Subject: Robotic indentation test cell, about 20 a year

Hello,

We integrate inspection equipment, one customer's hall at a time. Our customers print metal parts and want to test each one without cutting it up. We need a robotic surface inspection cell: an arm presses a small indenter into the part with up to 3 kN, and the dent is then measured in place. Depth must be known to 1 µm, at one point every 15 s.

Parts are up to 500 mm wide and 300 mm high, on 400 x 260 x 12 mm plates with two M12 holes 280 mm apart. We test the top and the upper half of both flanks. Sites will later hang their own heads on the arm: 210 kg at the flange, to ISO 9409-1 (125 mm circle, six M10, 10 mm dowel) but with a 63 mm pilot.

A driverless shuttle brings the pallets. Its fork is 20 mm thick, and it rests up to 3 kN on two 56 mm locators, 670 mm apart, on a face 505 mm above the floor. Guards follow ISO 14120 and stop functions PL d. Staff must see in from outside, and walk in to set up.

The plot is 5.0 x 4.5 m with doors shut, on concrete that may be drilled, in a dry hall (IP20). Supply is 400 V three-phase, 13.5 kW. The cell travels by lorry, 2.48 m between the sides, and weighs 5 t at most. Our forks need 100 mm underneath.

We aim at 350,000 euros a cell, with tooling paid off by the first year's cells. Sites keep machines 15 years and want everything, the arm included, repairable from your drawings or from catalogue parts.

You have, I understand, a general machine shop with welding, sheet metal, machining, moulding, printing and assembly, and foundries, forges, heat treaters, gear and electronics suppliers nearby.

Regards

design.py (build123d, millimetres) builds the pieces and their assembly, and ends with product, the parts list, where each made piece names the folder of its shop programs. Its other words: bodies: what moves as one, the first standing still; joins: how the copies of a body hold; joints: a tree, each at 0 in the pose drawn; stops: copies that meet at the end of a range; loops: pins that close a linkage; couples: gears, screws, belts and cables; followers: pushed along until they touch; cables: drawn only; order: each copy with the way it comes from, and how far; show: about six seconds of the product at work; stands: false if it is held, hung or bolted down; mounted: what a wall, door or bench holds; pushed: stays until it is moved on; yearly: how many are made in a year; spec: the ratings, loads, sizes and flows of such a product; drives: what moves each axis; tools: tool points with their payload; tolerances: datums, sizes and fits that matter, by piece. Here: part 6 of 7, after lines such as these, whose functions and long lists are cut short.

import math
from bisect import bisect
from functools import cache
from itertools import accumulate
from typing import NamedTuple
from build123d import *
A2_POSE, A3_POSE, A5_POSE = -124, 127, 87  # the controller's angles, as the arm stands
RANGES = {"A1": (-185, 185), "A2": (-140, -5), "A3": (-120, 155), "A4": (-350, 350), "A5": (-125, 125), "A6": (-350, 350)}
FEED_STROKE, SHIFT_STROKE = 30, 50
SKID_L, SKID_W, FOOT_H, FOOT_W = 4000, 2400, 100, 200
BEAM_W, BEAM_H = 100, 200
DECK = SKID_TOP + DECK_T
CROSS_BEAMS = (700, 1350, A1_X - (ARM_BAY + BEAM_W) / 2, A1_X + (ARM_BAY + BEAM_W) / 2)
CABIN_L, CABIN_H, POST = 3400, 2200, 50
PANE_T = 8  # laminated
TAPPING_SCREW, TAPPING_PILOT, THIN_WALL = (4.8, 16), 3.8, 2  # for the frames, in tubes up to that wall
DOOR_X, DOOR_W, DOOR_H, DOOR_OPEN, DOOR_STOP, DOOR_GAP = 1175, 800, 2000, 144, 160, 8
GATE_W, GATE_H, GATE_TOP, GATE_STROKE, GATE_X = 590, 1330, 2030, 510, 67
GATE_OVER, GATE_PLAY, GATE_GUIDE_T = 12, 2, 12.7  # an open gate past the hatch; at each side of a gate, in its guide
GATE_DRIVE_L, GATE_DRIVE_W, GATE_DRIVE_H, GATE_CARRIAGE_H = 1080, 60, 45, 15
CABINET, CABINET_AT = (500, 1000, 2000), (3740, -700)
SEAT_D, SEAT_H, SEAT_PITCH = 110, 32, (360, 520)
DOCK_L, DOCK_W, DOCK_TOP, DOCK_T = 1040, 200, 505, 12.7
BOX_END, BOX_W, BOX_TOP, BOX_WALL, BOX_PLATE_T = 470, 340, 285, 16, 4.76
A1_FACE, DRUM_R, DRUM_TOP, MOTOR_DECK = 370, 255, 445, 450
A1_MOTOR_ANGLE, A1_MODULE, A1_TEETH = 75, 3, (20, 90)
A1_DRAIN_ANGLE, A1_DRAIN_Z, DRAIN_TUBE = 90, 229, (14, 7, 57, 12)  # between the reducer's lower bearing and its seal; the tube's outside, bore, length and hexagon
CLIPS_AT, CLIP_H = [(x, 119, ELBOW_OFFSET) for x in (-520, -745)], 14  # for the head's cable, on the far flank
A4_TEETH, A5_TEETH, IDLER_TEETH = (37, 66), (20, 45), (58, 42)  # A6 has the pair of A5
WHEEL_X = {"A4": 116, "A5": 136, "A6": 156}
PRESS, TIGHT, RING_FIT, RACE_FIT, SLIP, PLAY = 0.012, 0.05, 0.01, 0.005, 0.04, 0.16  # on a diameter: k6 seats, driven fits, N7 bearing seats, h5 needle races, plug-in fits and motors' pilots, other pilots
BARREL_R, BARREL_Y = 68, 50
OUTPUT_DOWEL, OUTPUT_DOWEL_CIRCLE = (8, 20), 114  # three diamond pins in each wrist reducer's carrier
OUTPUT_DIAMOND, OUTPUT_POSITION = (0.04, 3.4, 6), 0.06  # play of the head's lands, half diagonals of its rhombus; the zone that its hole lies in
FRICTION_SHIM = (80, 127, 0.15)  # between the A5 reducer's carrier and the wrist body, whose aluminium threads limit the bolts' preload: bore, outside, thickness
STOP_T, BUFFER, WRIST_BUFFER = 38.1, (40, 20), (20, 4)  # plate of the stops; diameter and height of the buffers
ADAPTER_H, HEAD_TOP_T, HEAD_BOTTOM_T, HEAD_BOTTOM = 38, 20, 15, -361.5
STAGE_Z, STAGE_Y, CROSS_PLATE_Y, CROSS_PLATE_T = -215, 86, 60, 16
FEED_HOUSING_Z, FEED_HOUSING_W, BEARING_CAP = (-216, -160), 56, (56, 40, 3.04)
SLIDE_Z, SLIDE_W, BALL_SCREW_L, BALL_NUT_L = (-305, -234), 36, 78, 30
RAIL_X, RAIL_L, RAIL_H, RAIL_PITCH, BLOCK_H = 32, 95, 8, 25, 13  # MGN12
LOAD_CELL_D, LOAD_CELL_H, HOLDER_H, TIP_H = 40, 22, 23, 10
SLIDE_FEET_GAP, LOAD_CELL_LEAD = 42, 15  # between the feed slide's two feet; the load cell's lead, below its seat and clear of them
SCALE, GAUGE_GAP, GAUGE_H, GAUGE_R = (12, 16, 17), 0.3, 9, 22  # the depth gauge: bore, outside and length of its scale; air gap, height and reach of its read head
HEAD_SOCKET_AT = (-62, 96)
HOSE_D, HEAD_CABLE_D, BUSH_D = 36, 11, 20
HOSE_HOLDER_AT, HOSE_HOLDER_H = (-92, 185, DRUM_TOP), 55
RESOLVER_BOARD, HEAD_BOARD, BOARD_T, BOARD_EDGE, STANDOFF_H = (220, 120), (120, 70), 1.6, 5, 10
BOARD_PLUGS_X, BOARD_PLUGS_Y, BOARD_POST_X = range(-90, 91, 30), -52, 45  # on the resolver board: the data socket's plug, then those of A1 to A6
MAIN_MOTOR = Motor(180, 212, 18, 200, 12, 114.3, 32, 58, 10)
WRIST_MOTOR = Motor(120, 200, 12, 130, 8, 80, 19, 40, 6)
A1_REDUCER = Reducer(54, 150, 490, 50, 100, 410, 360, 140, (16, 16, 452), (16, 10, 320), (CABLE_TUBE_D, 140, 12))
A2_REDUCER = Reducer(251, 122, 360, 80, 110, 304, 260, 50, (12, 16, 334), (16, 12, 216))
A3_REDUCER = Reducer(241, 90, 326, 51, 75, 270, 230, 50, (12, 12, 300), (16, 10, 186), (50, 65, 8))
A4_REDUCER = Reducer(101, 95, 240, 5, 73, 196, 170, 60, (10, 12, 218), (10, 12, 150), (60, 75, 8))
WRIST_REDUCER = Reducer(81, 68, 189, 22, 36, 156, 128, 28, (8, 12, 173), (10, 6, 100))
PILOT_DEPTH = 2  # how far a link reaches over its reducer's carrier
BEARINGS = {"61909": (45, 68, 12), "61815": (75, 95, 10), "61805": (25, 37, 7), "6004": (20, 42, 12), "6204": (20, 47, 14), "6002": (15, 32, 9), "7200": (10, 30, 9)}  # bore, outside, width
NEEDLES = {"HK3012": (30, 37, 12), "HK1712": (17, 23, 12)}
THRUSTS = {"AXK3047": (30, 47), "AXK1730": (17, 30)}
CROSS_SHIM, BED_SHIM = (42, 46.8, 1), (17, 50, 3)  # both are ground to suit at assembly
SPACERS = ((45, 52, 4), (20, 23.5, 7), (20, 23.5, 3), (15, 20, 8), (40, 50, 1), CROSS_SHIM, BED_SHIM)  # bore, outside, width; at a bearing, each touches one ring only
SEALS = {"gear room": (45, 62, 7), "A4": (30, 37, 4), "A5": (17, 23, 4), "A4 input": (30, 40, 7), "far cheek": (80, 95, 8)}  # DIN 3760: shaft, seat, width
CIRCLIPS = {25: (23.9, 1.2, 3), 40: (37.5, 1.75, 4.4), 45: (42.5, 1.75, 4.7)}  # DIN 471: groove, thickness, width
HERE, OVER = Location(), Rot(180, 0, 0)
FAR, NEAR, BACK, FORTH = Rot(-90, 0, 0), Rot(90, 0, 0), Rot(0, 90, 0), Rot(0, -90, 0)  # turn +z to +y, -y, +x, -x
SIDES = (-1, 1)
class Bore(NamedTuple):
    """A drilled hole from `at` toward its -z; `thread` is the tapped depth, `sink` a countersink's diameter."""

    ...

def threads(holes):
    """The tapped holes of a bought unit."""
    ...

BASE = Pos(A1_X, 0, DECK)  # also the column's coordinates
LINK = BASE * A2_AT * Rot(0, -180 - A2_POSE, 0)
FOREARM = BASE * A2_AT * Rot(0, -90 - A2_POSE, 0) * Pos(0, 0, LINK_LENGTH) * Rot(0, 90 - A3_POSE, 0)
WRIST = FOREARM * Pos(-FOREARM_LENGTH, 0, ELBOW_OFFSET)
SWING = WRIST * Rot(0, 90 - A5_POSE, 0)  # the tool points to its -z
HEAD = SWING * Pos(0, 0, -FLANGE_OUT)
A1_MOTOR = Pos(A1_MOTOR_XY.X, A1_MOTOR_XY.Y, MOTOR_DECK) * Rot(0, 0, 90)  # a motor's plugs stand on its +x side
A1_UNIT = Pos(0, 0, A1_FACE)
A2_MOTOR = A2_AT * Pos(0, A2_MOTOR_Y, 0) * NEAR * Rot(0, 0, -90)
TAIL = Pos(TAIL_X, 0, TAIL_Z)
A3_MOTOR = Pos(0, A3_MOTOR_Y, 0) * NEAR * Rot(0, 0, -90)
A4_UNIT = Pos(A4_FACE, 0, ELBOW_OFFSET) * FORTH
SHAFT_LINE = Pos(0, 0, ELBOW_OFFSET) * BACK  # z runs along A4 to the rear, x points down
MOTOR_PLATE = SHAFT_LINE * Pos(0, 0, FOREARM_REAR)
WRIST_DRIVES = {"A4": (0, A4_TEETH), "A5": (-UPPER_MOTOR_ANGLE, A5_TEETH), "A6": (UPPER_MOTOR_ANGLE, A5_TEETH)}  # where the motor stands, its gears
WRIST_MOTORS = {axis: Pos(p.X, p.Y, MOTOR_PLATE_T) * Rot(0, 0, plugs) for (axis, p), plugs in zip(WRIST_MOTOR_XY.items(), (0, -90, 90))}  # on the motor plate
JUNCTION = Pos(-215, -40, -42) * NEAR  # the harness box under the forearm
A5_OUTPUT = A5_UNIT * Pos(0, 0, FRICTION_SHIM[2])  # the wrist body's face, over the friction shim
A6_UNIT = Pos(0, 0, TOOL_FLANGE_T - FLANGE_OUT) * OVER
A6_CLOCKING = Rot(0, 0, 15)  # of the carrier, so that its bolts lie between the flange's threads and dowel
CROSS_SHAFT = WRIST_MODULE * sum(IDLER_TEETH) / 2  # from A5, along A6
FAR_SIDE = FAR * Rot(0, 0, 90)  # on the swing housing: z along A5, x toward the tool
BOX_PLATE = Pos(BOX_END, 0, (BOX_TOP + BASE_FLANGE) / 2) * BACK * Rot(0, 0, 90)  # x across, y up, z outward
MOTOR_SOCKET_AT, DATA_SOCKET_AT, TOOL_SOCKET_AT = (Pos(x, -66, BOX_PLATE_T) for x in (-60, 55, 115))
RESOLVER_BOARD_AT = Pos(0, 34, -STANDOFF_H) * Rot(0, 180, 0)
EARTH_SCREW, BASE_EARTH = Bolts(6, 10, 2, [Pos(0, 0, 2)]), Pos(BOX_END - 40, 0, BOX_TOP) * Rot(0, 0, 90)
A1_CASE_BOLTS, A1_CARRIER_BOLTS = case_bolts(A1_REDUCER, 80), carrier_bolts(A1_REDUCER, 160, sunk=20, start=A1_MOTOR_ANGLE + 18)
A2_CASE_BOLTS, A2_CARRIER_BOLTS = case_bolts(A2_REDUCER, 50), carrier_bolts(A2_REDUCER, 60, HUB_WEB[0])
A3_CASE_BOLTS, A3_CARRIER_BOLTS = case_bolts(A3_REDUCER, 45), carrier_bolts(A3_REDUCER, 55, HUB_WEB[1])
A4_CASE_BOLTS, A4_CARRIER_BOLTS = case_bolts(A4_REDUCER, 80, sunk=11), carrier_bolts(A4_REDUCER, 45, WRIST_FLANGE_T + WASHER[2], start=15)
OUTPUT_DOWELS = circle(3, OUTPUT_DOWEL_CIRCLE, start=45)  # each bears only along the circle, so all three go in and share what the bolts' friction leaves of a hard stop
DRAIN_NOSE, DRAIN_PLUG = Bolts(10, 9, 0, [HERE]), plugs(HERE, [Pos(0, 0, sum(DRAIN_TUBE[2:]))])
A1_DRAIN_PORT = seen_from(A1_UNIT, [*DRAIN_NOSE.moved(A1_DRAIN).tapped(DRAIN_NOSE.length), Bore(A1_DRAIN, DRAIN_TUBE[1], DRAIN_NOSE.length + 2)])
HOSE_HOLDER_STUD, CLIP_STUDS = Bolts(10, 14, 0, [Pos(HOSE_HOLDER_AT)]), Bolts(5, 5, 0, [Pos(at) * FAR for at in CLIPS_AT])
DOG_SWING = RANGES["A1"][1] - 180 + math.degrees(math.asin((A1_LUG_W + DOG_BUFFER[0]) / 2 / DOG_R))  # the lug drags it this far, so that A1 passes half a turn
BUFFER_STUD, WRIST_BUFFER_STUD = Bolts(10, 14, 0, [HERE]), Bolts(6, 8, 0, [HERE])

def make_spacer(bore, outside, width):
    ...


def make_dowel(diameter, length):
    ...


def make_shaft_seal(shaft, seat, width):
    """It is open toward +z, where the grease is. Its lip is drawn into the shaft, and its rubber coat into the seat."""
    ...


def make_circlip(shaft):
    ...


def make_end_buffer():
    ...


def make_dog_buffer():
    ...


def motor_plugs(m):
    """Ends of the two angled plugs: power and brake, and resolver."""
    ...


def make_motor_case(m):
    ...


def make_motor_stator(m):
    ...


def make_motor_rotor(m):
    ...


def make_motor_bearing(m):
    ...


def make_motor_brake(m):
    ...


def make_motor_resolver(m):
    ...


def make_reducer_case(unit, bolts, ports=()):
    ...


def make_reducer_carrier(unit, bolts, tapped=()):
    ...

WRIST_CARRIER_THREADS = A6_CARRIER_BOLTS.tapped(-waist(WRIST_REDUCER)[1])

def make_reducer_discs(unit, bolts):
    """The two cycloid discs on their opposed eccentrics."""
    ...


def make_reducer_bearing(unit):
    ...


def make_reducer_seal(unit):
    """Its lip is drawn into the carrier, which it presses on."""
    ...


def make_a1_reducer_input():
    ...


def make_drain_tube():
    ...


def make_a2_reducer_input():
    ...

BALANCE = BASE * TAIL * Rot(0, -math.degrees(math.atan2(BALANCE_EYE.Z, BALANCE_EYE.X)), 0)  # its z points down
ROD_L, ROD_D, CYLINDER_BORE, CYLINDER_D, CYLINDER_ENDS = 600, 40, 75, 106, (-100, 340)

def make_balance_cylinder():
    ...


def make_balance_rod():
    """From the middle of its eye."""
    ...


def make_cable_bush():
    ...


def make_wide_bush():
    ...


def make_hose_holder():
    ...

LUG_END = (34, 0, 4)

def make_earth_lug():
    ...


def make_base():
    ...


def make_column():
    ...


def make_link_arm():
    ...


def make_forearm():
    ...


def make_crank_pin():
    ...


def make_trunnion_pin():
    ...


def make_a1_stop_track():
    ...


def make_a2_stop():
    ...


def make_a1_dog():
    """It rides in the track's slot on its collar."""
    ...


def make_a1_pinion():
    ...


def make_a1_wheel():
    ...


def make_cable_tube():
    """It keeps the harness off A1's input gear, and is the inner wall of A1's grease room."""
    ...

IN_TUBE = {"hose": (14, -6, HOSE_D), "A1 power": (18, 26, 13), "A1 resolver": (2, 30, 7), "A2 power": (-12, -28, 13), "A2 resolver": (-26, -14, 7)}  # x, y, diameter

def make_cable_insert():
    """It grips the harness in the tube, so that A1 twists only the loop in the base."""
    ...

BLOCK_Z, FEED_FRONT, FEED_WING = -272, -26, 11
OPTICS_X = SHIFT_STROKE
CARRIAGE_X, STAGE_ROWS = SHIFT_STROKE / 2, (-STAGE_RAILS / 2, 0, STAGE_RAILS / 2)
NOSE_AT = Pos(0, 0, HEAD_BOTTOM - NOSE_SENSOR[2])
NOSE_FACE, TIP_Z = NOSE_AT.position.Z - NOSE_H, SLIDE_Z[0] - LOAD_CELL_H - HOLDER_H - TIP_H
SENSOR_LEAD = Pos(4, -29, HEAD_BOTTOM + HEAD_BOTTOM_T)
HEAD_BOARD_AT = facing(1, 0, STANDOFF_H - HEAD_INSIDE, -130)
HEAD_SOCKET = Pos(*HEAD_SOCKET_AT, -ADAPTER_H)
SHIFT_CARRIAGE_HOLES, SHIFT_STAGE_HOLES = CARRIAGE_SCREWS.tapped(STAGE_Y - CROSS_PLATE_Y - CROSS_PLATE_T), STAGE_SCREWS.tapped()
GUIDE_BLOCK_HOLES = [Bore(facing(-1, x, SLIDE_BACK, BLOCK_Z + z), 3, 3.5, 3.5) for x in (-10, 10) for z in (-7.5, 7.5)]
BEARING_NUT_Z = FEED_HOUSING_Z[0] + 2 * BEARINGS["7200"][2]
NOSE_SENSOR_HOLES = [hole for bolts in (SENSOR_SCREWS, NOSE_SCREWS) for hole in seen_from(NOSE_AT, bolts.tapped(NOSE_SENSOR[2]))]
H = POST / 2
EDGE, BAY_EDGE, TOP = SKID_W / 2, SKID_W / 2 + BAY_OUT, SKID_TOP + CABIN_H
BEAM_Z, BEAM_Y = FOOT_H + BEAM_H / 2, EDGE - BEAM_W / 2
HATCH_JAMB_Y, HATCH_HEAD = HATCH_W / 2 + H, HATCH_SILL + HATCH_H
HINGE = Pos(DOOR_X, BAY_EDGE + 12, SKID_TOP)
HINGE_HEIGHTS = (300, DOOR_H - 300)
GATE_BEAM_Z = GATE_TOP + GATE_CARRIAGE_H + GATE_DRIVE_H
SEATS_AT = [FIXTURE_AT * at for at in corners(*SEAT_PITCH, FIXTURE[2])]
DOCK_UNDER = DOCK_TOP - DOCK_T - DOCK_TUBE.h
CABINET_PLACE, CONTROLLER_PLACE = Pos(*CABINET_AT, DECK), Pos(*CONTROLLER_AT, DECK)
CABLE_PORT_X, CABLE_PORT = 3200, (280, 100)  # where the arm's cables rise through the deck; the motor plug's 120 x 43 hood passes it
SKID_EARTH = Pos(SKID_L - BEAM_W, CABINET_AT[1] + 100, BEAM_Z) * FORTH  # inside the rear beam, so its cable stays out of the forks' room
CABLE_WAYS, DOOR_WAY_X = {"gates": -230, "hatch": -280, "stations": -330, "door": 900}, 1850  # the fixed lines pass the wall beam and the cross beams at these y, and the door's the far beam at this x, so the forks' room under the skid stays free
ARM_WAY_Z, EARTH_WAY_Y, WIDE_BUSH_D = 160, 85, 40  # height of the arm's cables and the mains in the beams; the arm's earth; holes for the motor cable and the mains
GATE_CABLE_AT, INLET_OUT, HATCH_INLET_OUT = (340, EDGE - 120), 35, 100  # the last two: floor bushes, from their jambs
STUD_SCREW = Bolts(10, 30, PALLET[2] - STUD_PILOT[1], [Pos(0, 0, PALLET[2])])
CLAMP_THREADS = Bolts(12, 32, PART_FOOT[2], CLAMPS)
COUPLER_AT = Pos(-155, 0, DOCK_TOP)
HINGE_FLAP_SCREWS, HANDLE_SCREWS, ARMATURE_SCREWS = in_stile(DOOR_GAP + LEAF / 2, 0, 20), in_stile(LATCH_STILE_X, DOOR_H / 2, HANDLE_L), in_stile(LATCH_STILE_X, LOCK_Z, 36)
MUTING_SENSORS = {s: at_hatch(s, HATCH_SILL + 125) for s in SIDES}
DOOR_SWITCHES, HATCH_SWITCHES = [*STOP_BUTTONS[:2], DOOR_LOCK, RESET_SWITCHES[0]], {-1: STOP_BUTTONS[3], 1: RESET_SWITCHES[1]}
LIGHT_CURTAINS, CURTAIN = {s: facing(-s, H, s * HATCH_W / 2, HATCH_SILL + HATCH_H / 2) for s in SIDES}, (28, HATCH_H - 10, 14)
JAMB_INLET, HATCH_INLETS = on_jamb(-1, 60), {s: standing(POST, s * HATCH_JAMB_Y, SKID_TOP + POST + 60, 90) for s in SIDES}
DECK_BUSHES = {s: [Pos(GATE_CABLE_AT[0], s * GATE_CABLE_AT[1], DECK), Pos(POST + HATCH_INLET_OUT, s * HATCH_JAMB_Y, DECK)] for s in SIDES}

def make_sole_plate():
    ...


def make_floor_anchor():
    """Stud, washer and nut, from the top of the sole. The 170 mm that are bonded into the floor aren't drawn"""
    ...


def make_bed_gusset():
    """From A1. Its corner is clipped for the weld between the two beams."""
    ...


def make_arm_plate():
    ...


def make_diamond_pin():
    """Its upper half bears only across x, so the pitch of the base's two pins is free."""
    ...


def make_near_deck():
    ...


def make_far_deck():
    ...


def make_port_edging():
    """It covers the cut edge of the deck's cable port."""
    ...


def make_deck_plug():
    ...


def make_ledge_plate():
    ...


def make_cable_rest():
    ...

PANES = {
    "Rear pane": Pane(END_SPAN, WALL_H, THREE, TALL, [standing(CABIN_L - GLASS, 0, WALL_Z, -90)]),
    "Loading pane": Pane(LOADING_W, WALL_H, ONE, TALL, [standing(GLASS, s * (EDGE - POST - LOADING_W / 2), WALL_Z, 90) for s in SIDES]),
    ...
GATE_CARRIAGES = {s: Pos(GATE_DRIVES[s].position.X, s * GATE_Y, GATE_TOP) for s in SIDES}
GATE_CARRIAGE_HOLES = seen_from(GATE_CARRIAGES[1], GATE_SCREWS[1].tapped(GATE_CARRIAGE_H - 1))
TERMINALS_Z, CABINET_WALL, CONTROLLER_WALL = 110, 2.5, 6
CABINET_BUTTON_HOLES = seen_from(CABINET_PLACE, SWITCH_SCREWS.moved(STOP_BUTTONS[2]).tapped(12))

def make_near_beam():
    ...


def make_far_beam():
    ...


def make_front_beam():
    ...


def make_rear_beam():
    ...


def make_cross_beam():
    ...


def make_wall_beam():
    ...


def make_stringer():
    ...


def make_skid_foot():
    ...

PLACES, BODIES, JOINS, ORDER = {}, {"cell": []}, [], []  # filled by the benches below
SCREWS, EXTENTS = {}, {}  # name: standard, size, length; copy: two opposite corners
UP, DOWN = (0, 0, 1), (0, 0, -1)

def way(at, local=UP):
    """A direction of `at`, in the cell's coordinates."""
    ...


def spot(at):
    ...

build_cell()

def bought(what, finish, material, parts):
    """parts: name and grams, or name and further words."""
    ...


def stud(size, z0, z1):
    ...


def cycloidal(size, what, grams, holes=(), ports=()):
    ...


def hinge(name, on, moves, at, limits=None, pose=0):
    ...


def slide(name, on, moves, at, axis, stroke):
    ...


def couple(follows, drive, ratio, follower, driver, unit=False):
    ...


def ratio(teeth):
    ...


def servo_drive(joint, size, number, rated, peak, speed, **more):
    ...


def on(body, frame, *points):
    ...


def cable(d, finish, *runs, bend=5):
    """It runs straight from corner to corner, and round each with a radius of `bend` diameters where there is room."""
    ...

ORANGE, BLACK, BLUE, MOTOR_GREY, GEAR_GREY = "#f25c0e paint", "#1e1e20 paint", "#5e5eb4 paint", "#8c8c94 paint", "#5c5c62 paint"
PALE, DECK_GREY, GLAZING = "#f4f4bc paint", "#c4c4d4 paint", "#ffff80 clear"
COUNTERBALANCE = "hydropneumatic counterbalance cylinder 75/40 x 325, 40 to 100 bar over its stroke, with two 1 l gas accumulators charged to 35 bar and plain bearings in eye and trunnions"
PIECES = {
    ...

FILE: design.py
    **cycloidal("A4", "hollow cycloidal reducer 101:1, 1300 Nm, with main bearings, sealed on both sides", (9100, 10000, 4000, 1100, 550, 21, 9), A4_CARRIER_BOLTS.tapped()),
    **cycloidal("Wrist", "cycloidal reducer 81:1, 189 flange, 900 Nm rated, 2250 Nm to start and stop, 4500 Nm at a hard stop, with main bearings and seal", (2300, 3800, 1950, 280, 250, 17), WRIST_CARRIER_THREADS),
    # The shop can't cut bevel teeth: a gear maker sells the lapped pairs on their shanks as a kit, and the wrist is their case
    **bought("spiral bevel gearbox kit 1:1, module 3, 24 teeth, lapped pair", "steel", "steel", {"A5 bevel pinion": 2500, "A5 bevel wheel": 430}),
    **bought("spiral bevel gearbox kit 1:1, module 2, 19 teeth, two lapped pairs", "steel", "steel", {"A6 bevel pinion": 1000, "A6 bevel shaft": 310, "A6 bevel wheel": 180}),
    **bought(COUNTERBALANCE, MOTOR_GREY, "steel", {"Balance cylinder": 27000}),
    **bought(COUNTERBALANCE, "chrome", "steel", {"Balance rod": 7900}),
    **{f"Bearing {size} {race}": {"bought": f"BEARING {size}" if size[:2] in ("60", "62") else f"ball bearing {size}{' C3' * (size[:2] == '61')}, {' x '.join(map(str, sizes))}", "finish": "steel", "material": "steel"} for size, sizes in BEARINGS.items() for race in ("inner", "outer")},
    **bought("needle roller bearing with thrust ball bearing NX25, 25 x 37 x 30, 15 kN radial, 12 kN axial", "steel", "steel", {"Combined bearing NX25": 100}),
    **{f"Needle bearing {size}": {"bought": f"drawn cup needle bearing {size}", "finish": "steel", "material": "steel"} for size in NEEDLES},
    **{f"Thrust bearing {size}": {"bought": f"needle thrust bearing {size} with two washers", "finish": "steel", "material": "steel"} for size in THRUSTS},
    **{name: {"bought": f"{kind} M{size}x{length}"} for name, (kind, size, length) in SCREWS.items()},
    "Tapping screw": {"bought": "TAPPING {}x{}".format(*TAPPING_SCREW)},
    **bought("aluminium spacer 5.3 x 12, from a set 1 to 7 thick", "aluminium", "aluminium", {"Pane packer": 1}),
    **{"Spacer {:g}x{:g}x{:g}".format(*size): {"bought": "ground spacer ring {:g} x {:g} x {:g}".format(*size), "finish": "steel", "material": "steel"} for size in SPACERS},
    **{"Shaft seal {}x{}x{}".format(*size): {"bought": "radial shaft seal {} x {} x {}".format(*size), "finish": "black rubber", "material": "rubber NBR"} for size in SEALS.values()},
    **{f"Circlip {size}": {"bought": f"circlip DIN 471 for a {size} mm shaft", "finish": "blackened steel", "material": "spring steel", "flexible": True} for size in CIRCLIPS},
    **bought("diamond-coated friction shim {1:g} x {0:g} x {2:g}, static friction 0.4 or more".format(*FRICTION_SHIM), "steel", "steel", {"Friction shim": 8}),
    **bought("hardened washer ISO 7092 for M10", "blackened steel", "steel", {"Washer": 2.1}),
    **bought("hard rubber buffer 40 x 20 on a steel disc with M10 stud", "black rubber", "rubber NBR", {"End buffer": {"threads": [stud(10, 0, -BUFFER_STUD.length)]}}),
    **bought("hard rubber buffer 20 x 4 on a steel disc with M6 stud", "black rubber", "rubber NBR", {"Wrist buffer": {"threads": [stud(6, 0, -WRIST_BUFFER_STUD.length)]}}),
    **bought("hard rubber buffer sleeve 40 x 56 x 24", "black rubber", "rubber NBR", {"Dog buffer": {}}),
    "Dowel 4x6": {"bought": "ISO2338 4x6"},
    "Dowel 6x16": {"bought": "ISO2338 6x16"},
    "Bearing nut": {"bought": "ISO4035 M10x0.75"},
    "Foot nut": {"bought": "ISO4032 M16"},
    "Dowel 8x20": {"bought": "ISO2338 8x20"},
    "Dowel 20x60": {"bought": "ISO2338 20x60"},
    **bought("diamond locating pin 20 x 60 with collar, hardened", "steel", "steel", {"Diamond pin": 115}),
    **bought("diamond locating pin 8 p6 x 20, hardened and ground", "steel", "steel", {"Diamond pin 8x20": 6.7}),
    **bought("diamond locating pin 10 p6 x 24, hardened and ground", "steel", "steel", {"Diamond pin 10x24": 12.5}),
    **bought("bonded floor anchor M20 x 220 with washer and nut", "zinc steel", "steel", {"Floor anchor": {}}),
    "Standoff": {"bought": "spacer M3x10, tapped through", "finish": "brass", "material": "brass", "threads": threads([Bore(Pos(0, 0, STANDOFF_H), 3, STANDOFF_H, STANDOFF_H)])},
    **bought("parallel key DIN 6885 A 5x5x14", "steel", "steel", {"Key": 2.5}),
    **bought("motor socket X30, 24 power contacts 70 A and brake contacts, keyed", MOTOR_GREY, "aluminium", {"Motor socket": 400}),
    **bought("data socket X31, 17 contacts, keyed", MOTOR_GREY, "aluminium", {"Data socket": 60}),
    **bought("snap-in cable bush for a 20 mm hole, walls of 6 to 6.4 mm", "black plastic", "PA6", {"Cable bush": 1.3}),
    **bought("snap-in cable bush for a 40 mm hole, walls of 6 to 6.4 mm", "black plastic", "PA6", {"Wide bush": 3.1}),
    **bought("snap-in cable bush for a 20 mm hole, walls of 4.5 to 4.8 mm", "black plastic", "PA6", {"Floor bush": 1.2}),
    **bought("snap-in blanking plug for a 90 mm hole, walls of 6 to 6.4 mm", "#c4c4d4 plastic", "PA6", {"Deck plug": 30}),
    **bought("edge grommet for a 280 x 100 cable port", "black rubber", "rubber EPDM", {"Port edging": 28}),
    **bought("slit multi-cable clamping insert for a 104 mm bore", "black rubber", "rubber NBR", {"Cable insert": 230}),

    **bought("hinged hose holder 36 mm with M10 stud", "black plastic", "PA6", {"Hose holder": {"grams": 55, "threads": [stud(10, 0, -HOSE_HOLDER_STUD.length)]}}),
    **bought("hinged cable clip 11 mm with M5 stud", "black plastic", "PA6", {"Cable clip": {"grams": 4, "threads": [stud(5, 0, -CLIP_STUDS.length)]}}),
    **bought("earth ring terminal M6, 10 mm2, with toothed face", "steel", "copper", {"Earth lug": 8}),
    **bought("grease extension tube M10, male and female, 69 long", "zinc steel", "steel", {"Drain tube": {"grams": 70, "threads": [stud(DRAIN_NOSE.size, 0, -DRAIN_NOSE.length), *threads(DRAIN_PLUG.tapped(DRAIN_TUBE[3]))]}}),
    **bought("harness distributor box IP65 with keyed plugs", GEAR_GREY, "aluminium", {"Harness box": 500}),
    **bought("linear table 160 x 150, 50 mm stroke, on two size 15 rails 120 apart with four blocks of 12 kN static, with 24 V 20 W servo, self-locking lead screw and limit switches", "black paint", "aluminium", {"Shift stage": {"grams": 2400, "threads": threads(SHIFT_STAGE_HOLES)}, "Shift carriage": {"grams": 1100, "threads": threads(SHIFT_CARRIAGE_HOLES)}}),
    **bought("linear guide MGN12C, 95 mm", "steel", "steel", {"Guide rail": 62, "Guide block": {"grams": 45, "threads": threads(GUIDE_BLOCK_HOLES)}}),
    **bought("servo motor 48 V 100 W with driver, encoder, brake and 10:1 planetary gearbox, 5 Nm", "black paint", "steel", {"Feed motor": 800, "Feed motor shaft": 30}),
    **bought("bellows coupling 10/10, 8 Nm, with clamp hubs", "steel", "steel", {"Feed coupling": 45}),
    **bought("preloaded ball screw 16 x 2 with flanged nut", "steel", "steel", {"Ball screw": {"grams": 140, "threads": [{**stud(10, BEARING_NUT_Z - 0.5, BEARING_NUT_Z + 6), "pitch": 0.75}]}, "Ball nut": 160}),
    **bought("load cell 5 kN, 350 ohm full bridge", "stainless steel", "steel", {"Load cell": {"grams": 190, "threads": [stud(8, 0, 9), stud(6, -LOAD_CELL_H, -LOAD_CELL_H - 6)]}}),
    **bought("ring force sensor 10 kN, 76 x 46 x 10, 350 ohm full bridge", "stainless steel", "steel", {"Nose sensor": {"grams": 190, "threads": threads(NOSE_SENSOR_HOLES)}}),
    **bought("diamond indenter 120 degrees, M4", "steel", "steel", {"Indenter": {"grams": 2.6, "threads": [stud(4, 0, 4.5)]}}),
    **bought("magnetic length gauge 5 V, 0.1 um, RS-485: read head and ring scale 12 x 16 x 17", "black paint", "steel", {"Depth gauge": 8, "Depth scale": 11}),
    **bought("white-light interferometer 24 V 12 W with camera, focus scanner and 41 mm working distance", "black paint", "aluminium", {"Interferometer": 1500}),
    **bought("angled hybrid socket M23, keyed, power and Ethernet, with M20 x 1.5 thread", "#c8c4cc paint", "aluminium", {"Head socket": {"grams": 110, "threads": [stud(20, 0, -16)]}}),
    **{name + part: {"bought": f"guard panel {pane.size()[0]:g} x {pane.size()[1]:g}: laminated safety glass {PANE_T} mm, yellow tint, clamped in a rubber-lined aluminium frame", "finish": finish, "material": material} for name, pane in PANES.items() for part, finish, material in (("", GLAZING, "glass"), (" frame", PALE, "aluminium"))},
    **bought("belt axis with guide and 24 V 60 W servo motor, 510 mm stroke, force limit 150 N, two-channel end switch", "aluminium", "aluminium", {"Gate drive": 6000, "Gate carriage": {"grams": 700, "threads": threads(GATE_CARRIAGE_HOLES)}}),
    **bought("guard door hinge with 160 degree stop", PALE, "steel", {"Hinge leaf": 310, "Hinge flap": {"grams": 120, "threads": threads(HINGE_FLAP_SCREWS.tapped(8))}}),
    **bought("bow handle, 120 mm between its M6 inserts", "black plastic", "PA6", {"Door handle": {"grams": 70, "threads": threads(HANDLE_SCREWS.tapped())}}),
    **bought("magnetic guard lock 24 V, 1000 N, two channels, free without power", "red plastic", "PA6", {"Door lock": 420}),
    **bought("coded armature for the magnetic guard lock", PALE, "steel", {"Lock armature": {"grams": 700, "threads": threads(ARMATURE_SCREWS.tapped())}}),
    **bought("emergency stop button in its box, two channels", "red plastic", "PA6", {"Stop button": 220}),
    **bought("key reset switch 24 V in its box; the key comes out when it is off", "#3050b0 plastic", "PA6", {"Reset switch": 200}),
    **bought("safety light curtain 24 V, type 4, 14 mm resolution, 1130 mm field, with muting lamp, sender or receiver", PALE, "aluminium", {"Light curtain": 650}),
    **bought("photoelectric muting sensor 24 V with background suppression, 300 mm range", PALE, "aluminium", {"Muting sensor": 150}),
    **bought("switch cabinet 1000 x 2000 x 500, 400 V 32 A, with main switch, circuit breakers, earth bar, PLC, safety controller with muting, PC, fused 24 V and 48 V supplies, filter fan and clamped cable entry", "#d4d4d4 paint", "steel", {"Cabinet": 180000, "Cabinet door": {"grams": 30000, "threads": threads(CABINET_BUTTON_HOLES)}}),
    **bought("robot controller 400 V 13.5 kVA with main switch, fuses, six servo amplifiers, brake outputs, safety board, fans and clamped cable entry", "#c8c8c4 paint", "steel", {"Controller": 142000, "Controller door": 8000}),
    **bought("zero-point clamp 110 mm with 25 mm spigot, 5 kN pull-down by springs, 24 V 1 A to open, with seated switch, repeats to 0.005 mm", "blackened steel", "steel", {"Pallet seat": 1600}),
    **{name: piece for name, kind in (("Pull stud", "centring"), ("Diamond stud", "diamond"), ("Undersize stud", "undersize")) for name, piece in bought(f"{kind} pull stud 25 mm with 18 mm pilot, tapped M10, for a zero-point clamp", "steel", "steel", {name: {"grams": 60, "threads": threads(STUD_SCREW.tapped())}}).items()},
    **bought("customer's printed part on its build plate", "#f8d0a0 paint", "aluminium", {"Test part": {"prop": True}}),
    **bought("three-star clamp knob M12", "#e02818 plastic", "PA6", {"Clamp knob": {"grams": 220, "threads": [stud(12, 0, -CLAMP_THREADS.length)]}}),
    **bought("levelling foot M16", "blackened steel", "steel", {"Levelling foot": {"grams": 420, "threads": [stud(16, 20, 80)]}}),
    **bought("docking coupler, 6 contacts 24 V, with coded two-channel docked switch", "#d89040 plastic", "PA6", {"Dock coupler": 130}),
}

SHAFT_AXIS, A5_AXIS = FOREARM * SHAFT_LINE, WRIST * NEAR
# A1 to A6 have the arm's own ranges; A1, A2, A3 and A5 end on buffers. In the cabin the two-channel safety board (category 3, PL d) also keeps
# arm and head off the walls and A4 and A6 within the head cable's reach, and the feed runs only with the optics shifted home.
JOINTS = [
    hinge("A1", "cell", "column", BASE * A1_UNIT * OVER, RANGES["A1"]),
    hinge("A2", "column", "link arm", LINK * NEAR, RANGES["A2"], A2_POSE),
    hinge("A3", "link arm", "forearm", FOREARM * NEAR, RANGES["A3"], A3_POSE),
    hinge("A4", "forearm", "wrist", FOREARM * A4_UNIT * OVER, RANGES["A4"]),
    hinge("A5", "wrist", "swing", A5_AXIS, RANGES["A5"], A5_POSE),
    hinge("A6", "swing", "flange", HEAD, RANGES["A6"]),
    hinge("A1 dog", "cell", "A1 dog", BASE * A1_UNIT * Pos(0, 0, STOP_T / 2 - A1_REDUCER.flange_front) * OVER, (-DOG_SWING, DOG_SWING)),
    hinge("A1 input", "cell", "A1 input", BASE * A1_UNIT * OVER),
    hinge("A1 rotor", "column", "A1 rotor", BASE * A1_MOTOR * OVER),
    hinge("A2 rotor", "column", "A2 rotor", BASE * A2_MOTOR),
    hinge("A3 rotor", "forearm", "A3 rotor", FOREARM * A3_MOTOR),
    *[hinge(f"{axis} shaft", "forearm", f"{axis} shaft", SHAFT_AXIS * Pos(0, 0, WHEEL_X[axis])) for axis in WRIST_DRIVES],
    *[hinge(f"{axis} rotor", "forearm", f"{axis} rotor", FOREARM * MOTOR_PLATE * at) for axis, at in WRIST_MOTORS.items()],
    hinge("A5 input", "swing", "A5 input", A5_AXIS * Pos(0, 0, BARREL_Y + 30)),
    hinge("A6 idler", "swing", "A6 idler", SWING * FAR_SIDE * Pos(0, 0, BARREL_Y + 12)),
    hinge("A6 cross shaft", "swing", "A6 cross shaft", SWING * FAR_SIDE * Pos(CROSS_SHAFT, 0, BARREL_Y + 12)),
    hinge("A6 input", "swing", "A6 input", SWING * A6_UNIT * Pos(0, 0, -30) * OVER),
    hinge("cylinder", "column", "cylinder", BASE * TAIL * FAR),
    {**slide("rod", "cylinder", "rod", BALANCE * Pos(CYLINDER_ENDS[1], 0, 0), (1, 0, 0), 0), "range": [-35, 290]},
    slide("optics shift", "flange", "cross slide", HEAD * Pos(CARRIAGE_X, STAGE_Y, STAGE_Z), (-1, 0, 0), SHIFT_STROKE),
    slide("indenter feed", "cross slide", "feed slide", HEAD * Pos(RAIL_X, CROSS_PLATE_Y - RAIL_H, BLOCK_Z), DOWN, FEED_STROKE),
    hinge("feed screw", "cross slide", "feed screw", HEAD * Pos(0, 0, FEED_HOUSING_Z[0] + 9)),
    *[slide(body, "cell", body, GATE_CARRIAGES[s], (0, -s, 0), GATE_STROKE) for s, body in zip(SIDES, ("near gate", "far gate"))],
    {**hinge("door", "cell", "door", HINGE * Pos(0, 0, HINGE_HEIGHTS[0]), (0, DOOR_STOP), DOOR_OPEN), "holds_by": "hand"},
]
STOPS = [
    {"joint": "door", "at": -DOOR_OPEN, "between": ["Lock armature-1", "Door lock-1"]},
    *[{"joint": "A1 dog", "at": s * DOG_SWING, "between": ["A1 dog-1", "A1 stop track-1"]} for s in SIDES],
    *[{"joint": "A2", "at": end - A2_POSE, "between": ["Link arm-1", f"End buffer-{k + 1}"]} for k, end in enumerate(RANGES["A2"])],
    *[{"joint": "A3", "at": end - A3_POSE, "between": ["Link arm-1", f"End buffer-{k + 3}"]} for k, end in enumerate(RANGES["A3"])],
    *[{"joint": "A5", "at": end - A5_POSE, "between": ["Wrist body-1", f"Wrist buffer-{k + 1}"]} for k, end in enumerate(RANGES["A5"])],
    {"joint": "indenter feed", "at": FEED_STROKE, "between": ["Feed slide-1", "Head bottom plate-1"]},
]
# Each couple holds for its own axis. Turning A4 also turns A5 and A6 through the gears, and A5 turns A6; the controller makes up for it
COUPLES = [
    couple("A1 input", "A1", -A1_REDUCER.ratio, "A1 reducer input-1", "A1 reducer carrier-1", True),
    couple("A1 rotor", "A1", -ratio(A1_TEETH) * (A1_REDUCER.ratio + 1), "A1 pinion-1", "A1 wheel-1"),
    couple("A2 rotor", "A2", A2_REDUCER.ratio, "A2 reducer input-1", "A2 reducer carrier-1", True),
    couple("A3 rotor", "A3", A3_REDUCER.ratio, "A3 reducer input-1", "A3 reducer carrier-1", True),
    couple("A4 shaft", "A4", A4_REDUCER.ratio, "A4 reducer input-1", "A4 reducer carrier-1", True),
    couple("A5 input", "A5", WRIST_REDUCER.ratio, "Wrist reducer input-1", "Wrist reducer carrier-1", True),
    couple("A5 shaft", "A5 input", -1, "A5 bevel pinion-1", "A5 bevel wheel-1", True),
    couple("A6 input", "A6", WRIST_REDUCER.ratio, "Wrist reducer input-2", "Wrist reducer carrier-2", True),
    couple("A6 cross shaft", "A6 input", 1, "A6 bevel shaft-2", "A6 bevel wheel-1", True),
    couple("A6 idler", "A6 cross shaft", ratio(IDLER_TEETH), "Idler gear-1", "Cross gear-1"),
    couple("A6 shaft", "A6 idler", -1, "A6 bevel pinion-1", "A6 bevel shaft-1", True),
    *[couple(f"{axis} rotor", f"{axis} shaft", ratio(teeth), f"{axis} pinion-1", f"{axis} wheel-1") for axis, (_, teeth) in WRIST_DRIVES.items()],
    couple("feed screw", "indenter feed", 360 / 2, "Ball screw-1", "Ball nut-1", True),
]
# The counterbalance takes up to 6400 Nm off A2, which leaves its drive about 5550 Nm at most with the full payload.
# A5 and A6 are rated at their reducers' life rating; their peaks are current limits, set under what those bear at every start and stop. A6 turns with A4 too
DRIVES = [
    servo_drive("A1", "Main", 1, 5000, 12500, 123),
    servo_drive("A2", "Main", 2, 5600, 15000, 115),
    servo_drive("A3", "Main", 3, 4500, 11000, 112),
    servo_drive("A4", "Wrist", 1, 1300, 3200, 179),
    servo_drive("A5", "Wrist", 2, 900, 2200, 172, **{"with": "A4"}),
    servo_drive("A6", "Wrist", 3, 900, 2000, 219, **{"with": "A5"}),
    {"joint": "indenter feed", "by": ["Feed motor-1", "Feed motor shaft-1"], "rated": 3000, "peak": 5000, "speed": 10, "brake": True},
    {"joint": "optics shift", "by": ["Shift stage-1", "Shift carriage-1"], "rated": 100, "peak": 200, "speed": 100},
    *[{"joint": body, "by": [f"Gate drive-{k}", f"Gate carriage-{k}"], "rated": 120, "peak": 150, "speed": 300} for k, body in ((1, "near gate"), (2, "far gate"))],
]

# ---------------------------------------------------------------- Cables
# Rails: 400 V 3~ 32 A from the mains through the cabinet's main switch; 20 A of it feed the controller, whose 600 V link feeds the six amplifiers.
#   24 V 20 A in the controller: brakes and resolver board. 24 V 20 A and 48 V 10 A in the cabinet: head, gates, lock, curtain, muting sensors, seats, dock.
# A1 to A3 motors (1.3 Nm/A: 22 A rated, 58 A at A2's peak): amplifiers of 64 A peak and 24 V 1.5 A brake outputs; motor cable, socket X30, then 4 x 4 + 2 x 1 mm2 each (A3 through the hose and the harness box).
# A4 to A6 motors (7.5 A rated, 18 A at A4's peak): amplifiers of 20 A peak and 24 V 1 A brake outputs; motor cable, socket X30, hose, harness box, then 4 x 1.5 + 2 x 0.5 mm2 each.
# Six resolvers (7 V, 10 kHz): three pairs each to the resolver board in the base. Its first channel, a converter for each, gives the amplifiers all six angles every 125 us;
#   its second measures the same windings by itself. Each counts turns and has its own pair in socket X31 and the data cable; the safety board stops the arm if they differ.
# Feed motor (48 V 6 A peak, brake, encoder), shift stage (24 V 2 A) and interferometer have their drivers built in. They, the depth gauge (5 V, on the bus), the load cell and the nose sensor: a cable each to the head board, then head socket, hose and tool socket to the cabinet's supplies and PC.
#   The interferometer's Ethernet goes straight to the head socket.
# Gate drives: 24 V 4 A outputs of the cabinet, a cable each. Dock coupler: its contacts to the PLC, its docked switch on two channels to the safety controller. Pallet seats: one 24 V 4 A output and a PLC input, on one cable from seat to seat.
# Four stop buttons (one inside, one each at door, hatch and cabinet), the guard lock, the gates' end switches and the hatch's light curtain: two channels each to the cabinet's safety controller,
#   which drops the controller's drive contactors and the 48 V supply. A stop button also drops the gates and the lock, so that nobody is shut in.
#   A broken curtain stops closing gates and opens them again, which is what allows their 150 N (ISO 14120).
#   A pallet change mutes the curtain (IEC 62046), for 60 s at most and with its lamp lit, while three things hold: the docked switch is closed, both muting sensors (a safe input each)
#   see the shuttle, whose front then covers the hatch, and the arm's safety board reports a safe standstill. Drives and 48 V stay armed, and the cycle goes on when the gates have shut.
#   Once the door has been open or the curtain broken unmuted, only that opening's key reset, outside and in view of the cell, arms the drives and the lock again. Who goes in takes the key along.
# Earth: 10 mm2 from the cabinet to the skid, and from the controller to the arm's base; motors and head by the green-yellow cores of their cables.
TURN_X = CABIN_L + 140  # behind the wall beam, where the cables turn toward their bushes
RUBBER, GREY_SHEATH, GREEN_YELLOW = "black rubber", "#77777d rubber", "#8cb428 rubber"
ABREAST = [(dx, dy) for dy in (-3, 3) for dx in (-3, 3)]  # four thin cables in one bush


def cell_run(*points):
    return on("cell", HERE, *points)


def out_of(box, x, y, low=ARM_WAY_Z):
    """Down through a cabinet's floor and the ledge."""
    return on("cell", box, (x, y, TERMINALS_Z), (x, y, low - DECK))


def up_to(socket):
    """Through the wall beam and the deck's port to a socket on the base."""
    _, y, z = mouth = (BASE * BOX_PLATE * socket * Pos(0, 0, 14)).position
    return cell_run((TURN_X, y, ARM_WAY_Z), (CABLE_PORT_X, y, ARM_WAY_Z), (CABLE_PORT_X, y, z), tuple(mouth))


def into_skid(name, dx, dy, end=CROSS_BEAMS[0] - BEAM_W):
    """At the beams' middle, through the bushes of the wall beam and the cross beams as far as x = `end`."""
    y = CABLE_WAYS[name] + dx
    return cell_run((TURN_X, y, BEAM_Z + dy), (end + dx, y, BEAM_Z + dy))


def through_skid(k, name, *points, **how):
    """The way of the kth thin cable from the cabinet."""
    dx, dy = ABREAST[k]
    return out_of(CABINET_PLACE, dx - 10, dy - 32, BEAM_Z + dy) + into_skid(name, dx, dy, **how) + cell_run(*[(x + dx, y + dx, BEAM_Z + dy) for x, y in points])


def to_switch(at, k, inlet, out):
    """Up through a floor bush, `out` from a jamb, in at the jamb's inlet, and up inside it to the back of a switch."""
    dx, dy = ABREAST[k]
    foot, top = inlet.position.Z - BEAM_Z, at.position.Z - inlet.position.Z
    run = on("cell", inlet, (dx, dy - foot, out + dy), (dx, dy, out + dy), (dx, dy, dy - H), (dx, top, dy - H))
    turn, outward = run[-1][1], Vector(way(at))
    return [*run, ("cell", turn + outward * (at.position - turn).dot(outward))]


def behind(at, x=0):
    """From the back of a socket, or from the board, to the base's cable way."""
    start = (BOX_PLATE * at * Pos(x, 0, -14)).position
    return on("cell", BASE, tuple(start), (start.X - 60, start.Y, start.Z))


def into(body, motor_at, motor, k, side, lead=45):
    """The last run to a motor's power plug (0) or resolver plug (1)."""
    return on(body, motor_at * motor_plugs(motor)[k], (0, side * lead, -11), (0, side * 13, -11))


def up_the_tube(name, top):
    """Round a loop in the base, which takes A1's twist, and up the cable tube."""
    x, y, _ = IN_TUBE[name]
    z = 115 + x
    return on("cell", BASE, (250, y, 115), (150, y - 150, z), (x - 130, y - 150, z), (x - 130, y, z), (x, y, z)) + on("column", BASE, (x, y, top))


def from_box(y, z, *points):
    return on("forearm", FOREARM, (JUNCTION.position.X + 43, y, z), (-140, y, z), *points)


HOSE_IN_TUBE = up_the_tube("hose", DRUM_TOP + 2)
HOSE = [
    *on("column", BASE, *[(HOSE_HOLDER_AT[0], y, DRUM_TOP + HOSE_HOLDER_H) for y in (96, 400)], (-110, 520, 680)),  # a loop with slack for A2's whole range
    *on("link arm", LINK, (190, 470, 0), (400, 236, 0), (775, 240, 0), (960, 415, 0), (1185, 380, 30), (1115, 320, 200)),
    *on("forearm", FOREARM, (-270, 250, 0), (-215, 130, -42), (-215, JUNCTION.position.Y, -42)),
]
BOARD_PLUGS = [Pos((RESOLVER_BOARD_AT * Pos(x, BOARD_PLUGS_Y, -5)).position) for x in BOARD_PLUGS_X]
WRIST_MOTOR_AT = {axis: FOREARM * MOTOR_PLATE * at for axis, at in WRIST_MOTORS.items()}
HEAD_BOARD_Y = HEAD_BOARD_AT.position.Y + 12
CABLES = [
    # Cabinets to the arm
    cable(20, RUBBER, out_of(CABINET_PLACE, 25, 0), cell_run((SKID_L + 20, CABINET_AT[1], ARM_WAY_Z)), bend=4),  # mains
    cable(16, RUBBER, out_of(CABINET_PLACE, 10, 28), out_of(CONTROLLER_PLACE, 25, -15)[::-1]),
    cable(7, GREY_SHEATH, out_of(CABINET_PLACE, 30, 24), out_of(CONTROLLER_PLACE, 35, 15)[::-1]),  # field bus and safety
    cable(28, RUBBER, out_of(CONTROLLER_PLACE, -10, -20), up_to(MOTOR_SOCKET_AT), bend=3.5),
    cable(7, GREEN_YELLOW, out_of(CONTROLLER_PLACE, -34, -4), cell_run(*[(x, EARTH_WAY_Y, z) for x, z in ((TURN_X, ARM_WAY_Z), (CABLE_PORT_X, ARM_WAY_Z), (CABLE_PORT_X, DECK + 30))]), on("cell", BASE * BASE_EARTH, (200, -70, 30 - BOX_TOP), (195, 0, 30 - BOX_TOP), (195, 0, LUG_END[2]), LUG_END)),
    cable(7, GREEN_YELLOW, out_of(CABINET_PLACE, 38, 16, BEAM_Z + 80), on("cell", SKID_EARTH, (80, 0, LUG_END[2]), LUG_END)),
    cable(9, GREY_SHEATH, out_of(CONTROLLER_PLACE, -25, 15), up_to(DATA_SOCKET_AT)),
    cable(HEAD_CABLE_D, GREY_SHEATH, out_of(CABINET_PLACE, -12, 30), up_to(TOOL_SOCKET_AT)),
    # Cabinet to the gates, the door, the hatch, the pallet's seats and the dock
    *[cable(7, DECK_GREY, out_of(CABINET_PLACE, -35, 10 * s, BEAM_Z), into_skid("gates", 4 * s, 0), cell_run(*[(x, s * y, z) for x, y, z in ((*GATE_CABLE_AT, BEAM_Z), (*GATE_CABLE_AT, DECK + 30), (56, EDGE - 54, DECK + 30), (56, EDGE - 54, GATE_TOP - 60), (82, EDGE - 54, GATE_BEAM_Z - 22), (82, GATE_OVER + GATE_DRIVE_L, GATE_BEAM_Z - 22))])) for s in SIDES],
    *[cable(5, PALE, through_skid(k, "door", (DOOR_WAY_X, EDGE + 100), end=DOOR_WAY_X), to_switch(at, k, JAMB_INLET, INLET_OUT), bend=3.5) for k, at in enumerate(DOOR_SWITCHES)],
    *[cable(5, PALE, through_skid(k + s + 1, "hatch", (400, s * HATCH_JAMB_Y)), to_switch(at, k, HATCH_INLETS[s], HATCH_INLET_OUT), bend=3.5) for s in SIDES for k, at in enumerate((HATCH_SWITCHES[s], LIGHT_CURTAINS[s]))],
    *[cable(5, PALE, through_skid(k + 2, "stations", (400, s * HATCH_JAMB_Y)), to_switch(MUTING_SENSORS[s], 2, HATCH_INLETS[s], HATCH_INLET_OUT), bend=3.5) for k, s in enumerate(SIDES)],
    cable(5, RUBBER, through_skid(0, "stations", (400, HATCH_JAMB_Y - 20)), on("cell", DECK_BUSHES[1][1], (3, 3, BEAM_Z - DECK), (3, 3, SEATS_AT[1].position.Z + 10 - DECK)), on("cell", SEATS_AT[1], (0, 120, 10), (0, SEAT_D / 2, 10)), bend=3.5),
    *[cable(5, RUBBER, on("cell", SEATS_AT[a], (x * SEAT_D / 2, y * SEAT_D / 2, 10)), on("cell", SEATS_AT[b], (-x * SEAT_D / 2, -y * SEAT_D / 2, 10))) for a, b, x, y in ((1, 3, 1, 0), (3, 2, 0, -1), (2, 0, -1, 0))],  # from seat to seat
    cable(5, GREY_SHEATH, on("cell", CABINET_PLACE, (0, 0, TERMINALS_Z + 10), (0, 0, 900), (0, 300, 1300), (CABINET[0] / 2 - 12, 300, 1300))),
    cable(6, RUBBER, out_of(CABINET_PLACE, -22, -16, BEAM_Z), into_skid("stations", *ABREAST[1]), cell_run((250, 0, BEAM_Z), (-30, 0, BEAM_Z), (-30, 0, DOCK_UNDER - 6), (-DOCK_W - 10, 0, DOCK_UNDER - 6), (-DOCK_W - 10, 0, DOCK_TOP + 9), (COUPLER_AT.position.X - 25, 0, DOCK_TOP + 9)), bend=3.2),
    # Base to A1 and A2
    cable(7, GREY_SHEATH, behind(DATA_SOCKET_AT), behind(BOARD_PLUGS[0])[::-1], bend=3.5),
    cable(13, GREY_SHEATH, behind(MOTOR_SOCKET_AT, 40), up_the_tube("A1 power", 439), on("column", BASE, (-62, 62, 466), (-66, 220, 466), (-40, 260, 569)), into("column", BASE * A1_MOTOR, MAIN_MOTOR, 0, 1)),
    cable(7, GREY_SHEATH, behind(BOARD_PLUGS[1]), up_the_tube("A1 resolver", 456), on("column", BASE, (-56, 66, 456), (-54, 240, 456), (-54, 260, 609)), into("column", BASE * A1_MOTOR, MAIN_MOTOR, 1, 1)),
    cable(13, GREY_SHEATH, behind(MOTOR_SOCKET_AT, -40), up_the_tube("A2 power", 462), on("column", BASE, (-140, -8, 456), (-275, -20, 452), (-300, -110, 435), (-275, -215, 460), (-235, -225, 574)), into("column", BASE * A2_MOTOR, MAIN_MOTOR, 0, 1, 60), bend=3.2),
    cable(7, GREY_SHEATH, behind(BOARD_PLUGS[2]), up_the_tube("A2 resolver", 451), on("column", BASE, (-140, 4, 451), (-290, -14, 450), (-315, -215, 440), (-280, -240, 510)), into("column", BASE * A2_MOTOR, MAIN_MOTOR, 1, 1, 70)),
    # The hose to the forearm, and what runs in it: A3, the wrist motors, four resolvers, the head
    cable(HOSE_D, RUBBER, on("column", BASE, (*IN_TUBE["hose"][:2], DRUM_TOP - 190)), HOSE_IN_TUBE[-1:], HOSE, bend=3.5),
    *[cable(d, RUBBER, behind(at, x), HOSE_IN_TUBE, HOSE, bend=3.5 * HOSE_D / d) for d, at, x in ((13, MOTOR_SOCKET_AT, -14), (15, MOTOR_SOCKET_AT, 14), (HEAD_CABLE_D, TOOL_SOCKET_AT, 0), *[(6, plug, 0) for plug in BOARD_PLUGS[3:]])],
    # Harness box to A3, A4, A5 and A6
    cable(13, RUBBER, from_box(-95, -54, (-110, -150, -101)), into("forearm", FOREARM * A3_MOTOR, MAIN_MOTOR, 0, -1)),
    cable(7, RUBBER, from_box(-97, -32, (-115, -190, -101)), into("forearm", FOREARM * A3_MOTOR, MAIN_MOTOR, 1, -1)),
    *[cable(d, RUBBER, from_box(y, -56, (-105, y, -110), (150, y, -110), (x - 40, -70, -56)), into("forearm", WRIST_MOTOR_AT["A4"], WRIST_MOTOR, k, -1)) for k, d, y, x in ((0, 9, -80, 311), (1, 6, -70, 349))],
    *[cable(d, RUBBER, from_box(y, -42, (-100, y, -100), (110, y, -100), (x - 20, -132, 20)), into("forearm", WRIST_MOTOR_AT["A5"], WRIST_MOTOR, k, 1)) for k, d, y, x in ((0, 9, -86, 311), (1, 6, -76, 349))],
    *[cable(d, RUBBER, from_box(y, -56, (-105, y, -120), (170, y, -120), (x - 40, 90, -100), (x, 132, 0)), into("forearm", WRIST_MOTOR_AT["A6"], WRIST_MOTOR, k, -1)) for k, d, y, x in ((0, 9, -61, 311), (1, 6, -52, 349))],
    # Along the forearm to the head. It slides in its two clips, and an S behind them pays out 600 mm for the wrist;
    # the loop beside the wrist is by itself enough for A5's whole range, but with the head fitted the controller keeps A4 and A6 within half a turn
    cable(
        HEAD_CABLE_D,
        GREY_SHEATH,
        on("forearm", FOREARM, (JUNCTION.position.X - 43, -55, -30), (-410, -55, -30), (-500, 70, -22), (-730, 70, -22), (-730, 124, 40), (-400, 124, 40)),
        on("forearm", FOREARM, *[(x, CLIPS_AT[0][1] + CLIP_H, CLIPS_AT[0][2]) for x in (-400, -860)]),
        on("wrist", WRIST, (285, 125, -110), (170, 135, -135)),
        on("swing", SWING, (15, 165, -65)),
        on("flange", HEAD * HEAD_SOCKET, (45, 100, 48), (0, 76, 48), (0, 30, 48)),
    ),
    # Inside the head
    cable(9, GREY_SHEATH, on("flange", HEAD, *[(HEAD_SOCKET_AT[0] - 3, HEAD_SOCKET_AT[1], z) for z in (-ADAPTER_H - 16, -88)], (55, HEAD_SOCKET_AT[1], -70), (55, -52, -68), (-30, -52, -68), (-30, HEAD_BOARD_Y, -108)), bend=3.5),
    cable(5, GREY_SHEATH, on("flange", HEAD, *[(HEAD_SOCKET_AT[0] + 5.5, HEAD_SOCKET_AT[1], z) for z in (-ADAPTER_H - 16, -100)]), on("cross slide", HEAD, (OPTICS_X, HEAD_SOCKET_AT[1], -100), (OPTICS_X, CROSS_PLATE_Y, -100))),
    cable(5, GREY_SHEATH, on("flange", HEAD, (-35, HEAD_BOARD_Y, -152), (-35, -70, -152), (-76, -55, -126), (-76, STAGE_Y + 2, -126))),
    cable(6, RUBBER, on("flange", HEAD, (-10, HEAD_BOARD_Y, -108), (-10, -72, -108), (-10, -72, -165), (30, -42, -165)), on("cross slide", HEAD, (0, -42, -85), (0, -20, -85)), bend=3.6),  # the feed motor's lead hangs in a loop, for the optics' shift
    cable(6, RUBBER, on("flange", HEAD, (25, HEAD_BOARD_Y, -108), (25, -72, -108)), on("cross slide", HEAD, (OPTICS_X, -55, -125), (OPTICS_X, -30, -125)), bend=4),
    cable(3, RUBBER, on("flange", HEAD, (25, HEAD_BOARD_Y, -152), (25, -75, -152)), on("feed slide", HEAD * Pos(0, 0, SLIDE_Z[0]), (-15, -88, 15), (-10, -60, 15), (0, -60, 45), (0, -33, 45), *[(0, y, -LOAD_CELL_LEAD) for y in (-33, -LOAD_CELL_D / 2)]), bend=3.2),  # the load cell's lead hangs in a loop, for the feed
    cable(3, RUBBER, on("flange", HEAD, (45, HEAD_BOARD_Y, -152), (45, -85, -152), (30, -95, -320)), on("flange", HEAD * SENSOR_LEAD, (0, 0, 14), (0, 0, -HEAD_BOTTOM_T)), bend=4),
    cable(2.5, RUBBER, on("flange", HEAD, (42, HEAD_BOARD_Y, -108), (42, -80, -108), (60, -80, -200), (-8, -70, -335), (-6, -36, -341), (-2, -20, NOSE_AT.position.Z + GAUGE_H)), bend=4),
]

# The guard shuts; the arm swings to the part and sets the nose on it. It presses until the nose sensor reads more than the test force,
# so the nose stays seated and the depth gauge reads from it. Then the optics shift over the dent, and the arm lifts off.
AT_THE_PART = {"A1": 0, "A2": 68.2, "A3": -55.6, "A4": 0, "A5": -12.6, "A6": 0}
SHOW = [
    {"move": {"door": -DOOR_OPEN, "near gate": GATE_STROKE, "far gate": GATE_STROKE}, "seconds": 1},
    {"move": {"A1": -18, "A2": 38, "A3": -32, "A4": 35, "A5": -25, "A6": 90}, "seconds": 1.3},
    {"move": {**AT_THE_PART, "A2": 66.9, "A3": -59, "A5": -8}, "seconds": 1.1},
    {"move": AT_THE_PART, "seconds": 0.5},
    {"move": {"indenter feed": TIP_Z - NOSE_FACE}, "seconds": 0.5},
    {"move": {"indenter feed": 0}, "seconds": 0.3},
    {"move": {"optics shift": SHIFT_STROKE}, "seconds": 0.5},
    {"move": {"A1": 12, "A2": 40, "A3": -45, "A4": -20, "A5": 0, "A6": -45}, "seconds": 1.1},
]

def output_tolerances(face, play):
    """The holes for a wrist reducer's diamond pins, from the face and the recess that its carrier stands in."""
    r = (WRIST_REDUCER.carrier_d + play) / 2
    holes = [{"at": spot(face * at * Pos(0, 0, OUTPUT_DOWEL[1] / 4)), "size": "H7", "position": OUTPUT_POSITION} for at in OUTPUT_DOWELS]
    return {"datums": [spot(face * Pos(r - 2, 0, 0)), spot(face * Pos(r, 0, -PILOT_DEPTH / 2))], "features": holes}


TOLERANCES = {"Wrist body": output_tolerances(A5_OUTPUT, PLAY), "Tool flange": output_tolerances(A6_CLOCKING, PLAY / 2)}

if __name__ == "__main__":
    copies = lambda name, piece: [place * piece for place in PLACES[name]]
    assembly = Compound(
        children=[
            PLACES["Near beam"][0] * make_near_beam(),  # Near beam-1
            PLACES["Front beam"][0] * make_front_beam(),  # Front beam-1
            PLACES["Far beam"][0] * make_far_beam(),  # Far beam-1
            PLACES["Rear beam"][0] * make_rear_beam(),  # Rear beam-1
            *copies("Cross beam", make_cross_beam()),  # Cross beam
            PLACES["Wall beam"][0] * make_wall_beam(),  # Wall beam-1
            *copies("Stringer", make_stringer()),  # Stringer
            *copies("Skid foot", make_skid_foot()),  # Skid foot
            *copies("Sole plate", make_sole_plate()),  # Sole plate
            PLACES["Arm plate"][0] * make_arm_plate(),  # Arm plate-1
            *copies("Bed gusset", make_bed_gusset()),  # Bed gusset
            *copies("Spacer 17x50x3", make_spacer(*BED_SHIM)),  # Spacer 17x50x3
            *copies("Deck plug", make_deck_plug()),  # Deck plug
            *copies("Cable rest", make_cable_rest()),  # Cable rest
            PLACES["Ledge plate"][0] * make_ledge_plate(),  # Ledge plate-1
            *copies("Floor anchor", make_floor_anchor()),  # Floor anchor
            PLACES["Near deck"][0] * make_near_deck(),  # Near deck-1
            PLACES["Far deck"][0] * make_far_deck(),  # Far deck-1
            PLACES["Port edging"][0] * make_port_edging(),  # Port edging-1
            *copies("Earth lug", make_earth_lug()),  # Earth lug
            *copies("Cable bush", make_cable_bush()),  # Cable bush
            *copies("Wide bush", make_wide_bush()),  # Wide bush
            PLACES["Dowel 20x60"][0] * make_dowel(20, 60),  # Dowel 20x60-1
            PLACES["Diamond pin"][0] * make_diamond_pin(),  # Diamond pin-1
            PLACES["Drain tube"][0] * make_drain_tube(),  # Drain tube-1
            PLACES["Base"][0] * make_base(),  # Base-1
            PLACES["A1 reducer carrier"][0] * make_reducer_carrier(A1_REDUCER, A1_CARRIER_BOLTS),  # A1 reducer carrier-1
            PLACES["A1 reducer input"][0] * make_a1_reducer_input(),  # A1 reducer input-1
            PLACES["A1 reducer case"][0] * make_reducer_case(A1_REDUCER, A1_CASE_BOLTS, A1_DRAIN_PORT),  # A1 reducer case-1
            PLACES["A1 reducer discs"][0] * make_reducer_discs(A1_REDUCER, A1_CARRIER_BOLTS),  # A1 reducer discs-1
            *copies("A1 reducer seal", make_reducer_seal(A1_REDUCER)),  # A1 reducer seal
            *copies("A1 reducer bearing", make_reducer_bearing(A1_REDUCER)),  # A1 reducer bearing
            PLACES["A1 reducer shaft seal"][0] * make_shaft_seal(*A1_REDUCER.shaft_seal),  # A1 reducer shaft seal-1
            PLACES["A1 stop track"][0] * make_a1_stop_track(),  # A1 stop track-1
            PLACES["A1 dog"][0] * make_a1_dog(),  # A1 dog-1
            PLACES["Dog buffer"][0] * make_dog_buffer(),  # Dog buffer-1
            *copies("Spacer 40x50x1", make_spacer(40, 50, 1)),  # Spacer 40x50x1
            *copies("Circlip 40", make_circlip(40)),  # Circlip 40
            PLACES["A1 wheel"][0] * make_a1_wheel(),  # A1 wheel-1
            PLACES["Column"][0] * make_column(),  # Column-1
            PLACES["Cable tube"][0] * make_cable_tube(),  # Cable tube-1
            PLACES["Cable insert"][0] * make_cable_insert(),  # Cable insert-1
            PLACES["Hose holder"][0] * make_hose_holder(),  # Hose holder-1
            *copies("Main motor case", make_motor_case(MAIN_MOTOR)),  # Main motor case
            *copies("Main motor rotor", make_motor_rotor(MAIN_MOTOR)),  # Main motor rotor
            *copies("Main motor stator", make_motor_stator(MAIN_MOTOR)),  # Main motor stator
            *copies("Main motor brake", make_motor_brake(MAIN_MOTOR)),  # Main motor brake
            *copies("Main motor resolver", make_motor_resolver(MAIN_MOTOR)),  # Main motor resolver
            *copies("Main motor bearing", make_motor_bearing(MAIN_MOTOR)),  # Main motor bearing
            PLACES["A1 pinion"][0] * make_a1_pinion(),  # A1 pinion-1
            PLACES["Balance cylinder"][0] * make_balance_cylinder(),  # Balance cylinder-1
            PLACES["Balance rod"][0] * make_balance_rod(),  # Balance rod-1
            *copies("Trunnion pin", make_trunnion_pin()),  # Trunnion pin
            PLACES["A2 reducer carrier"][0] * make_reducer_carrier(A2_REDUCER, A2_CARRIER_BOLTS),  # A2 reducer carrier-1
            PLACES["A2 reducer input"][0] * make_a2_reducer_input(),  # A2 reducer input-1
            PLACES["A2 reducer case"][0] * make_reducer_case(A2_REDUCER, A2_CASE_BOLTS),  # A2 reducer case-1
            PLACES["A2 reducer discs"][0] * make_reducer_discs(A2_REDUCER, A2_CARRIER_BOLTS),  # A2 reducer discs-1
            PLACES["A2 reducer seal"][0] * make_reducer_seal(A2_REDUCER),  # A2 reducer seal-1
            *copies("A2 reducer bearing", make_reducer_bearing(A2_REDUCER)),  # A2 reducer bearing
            *copies("A2 stop", make_a2_stop()),  # A2 stop
            *copies("End buffer", make_end_buffer()),  # End buffer
            PLACES["Link arm"][0] * make_link_arm(),  # Link arm-1
            PLACES["Crank pin"][0] * make_crank_pin(),  # Crank pin-1
            PLACES["Forearm"][0] * make_forearm(),  # Forearm-1
            PLACES["A3 reducer carrier"][0] * make_reducer_carrier(A3_REDUCER, A3_CARRIER_BOLTS),  # A3 reducer carrier-1
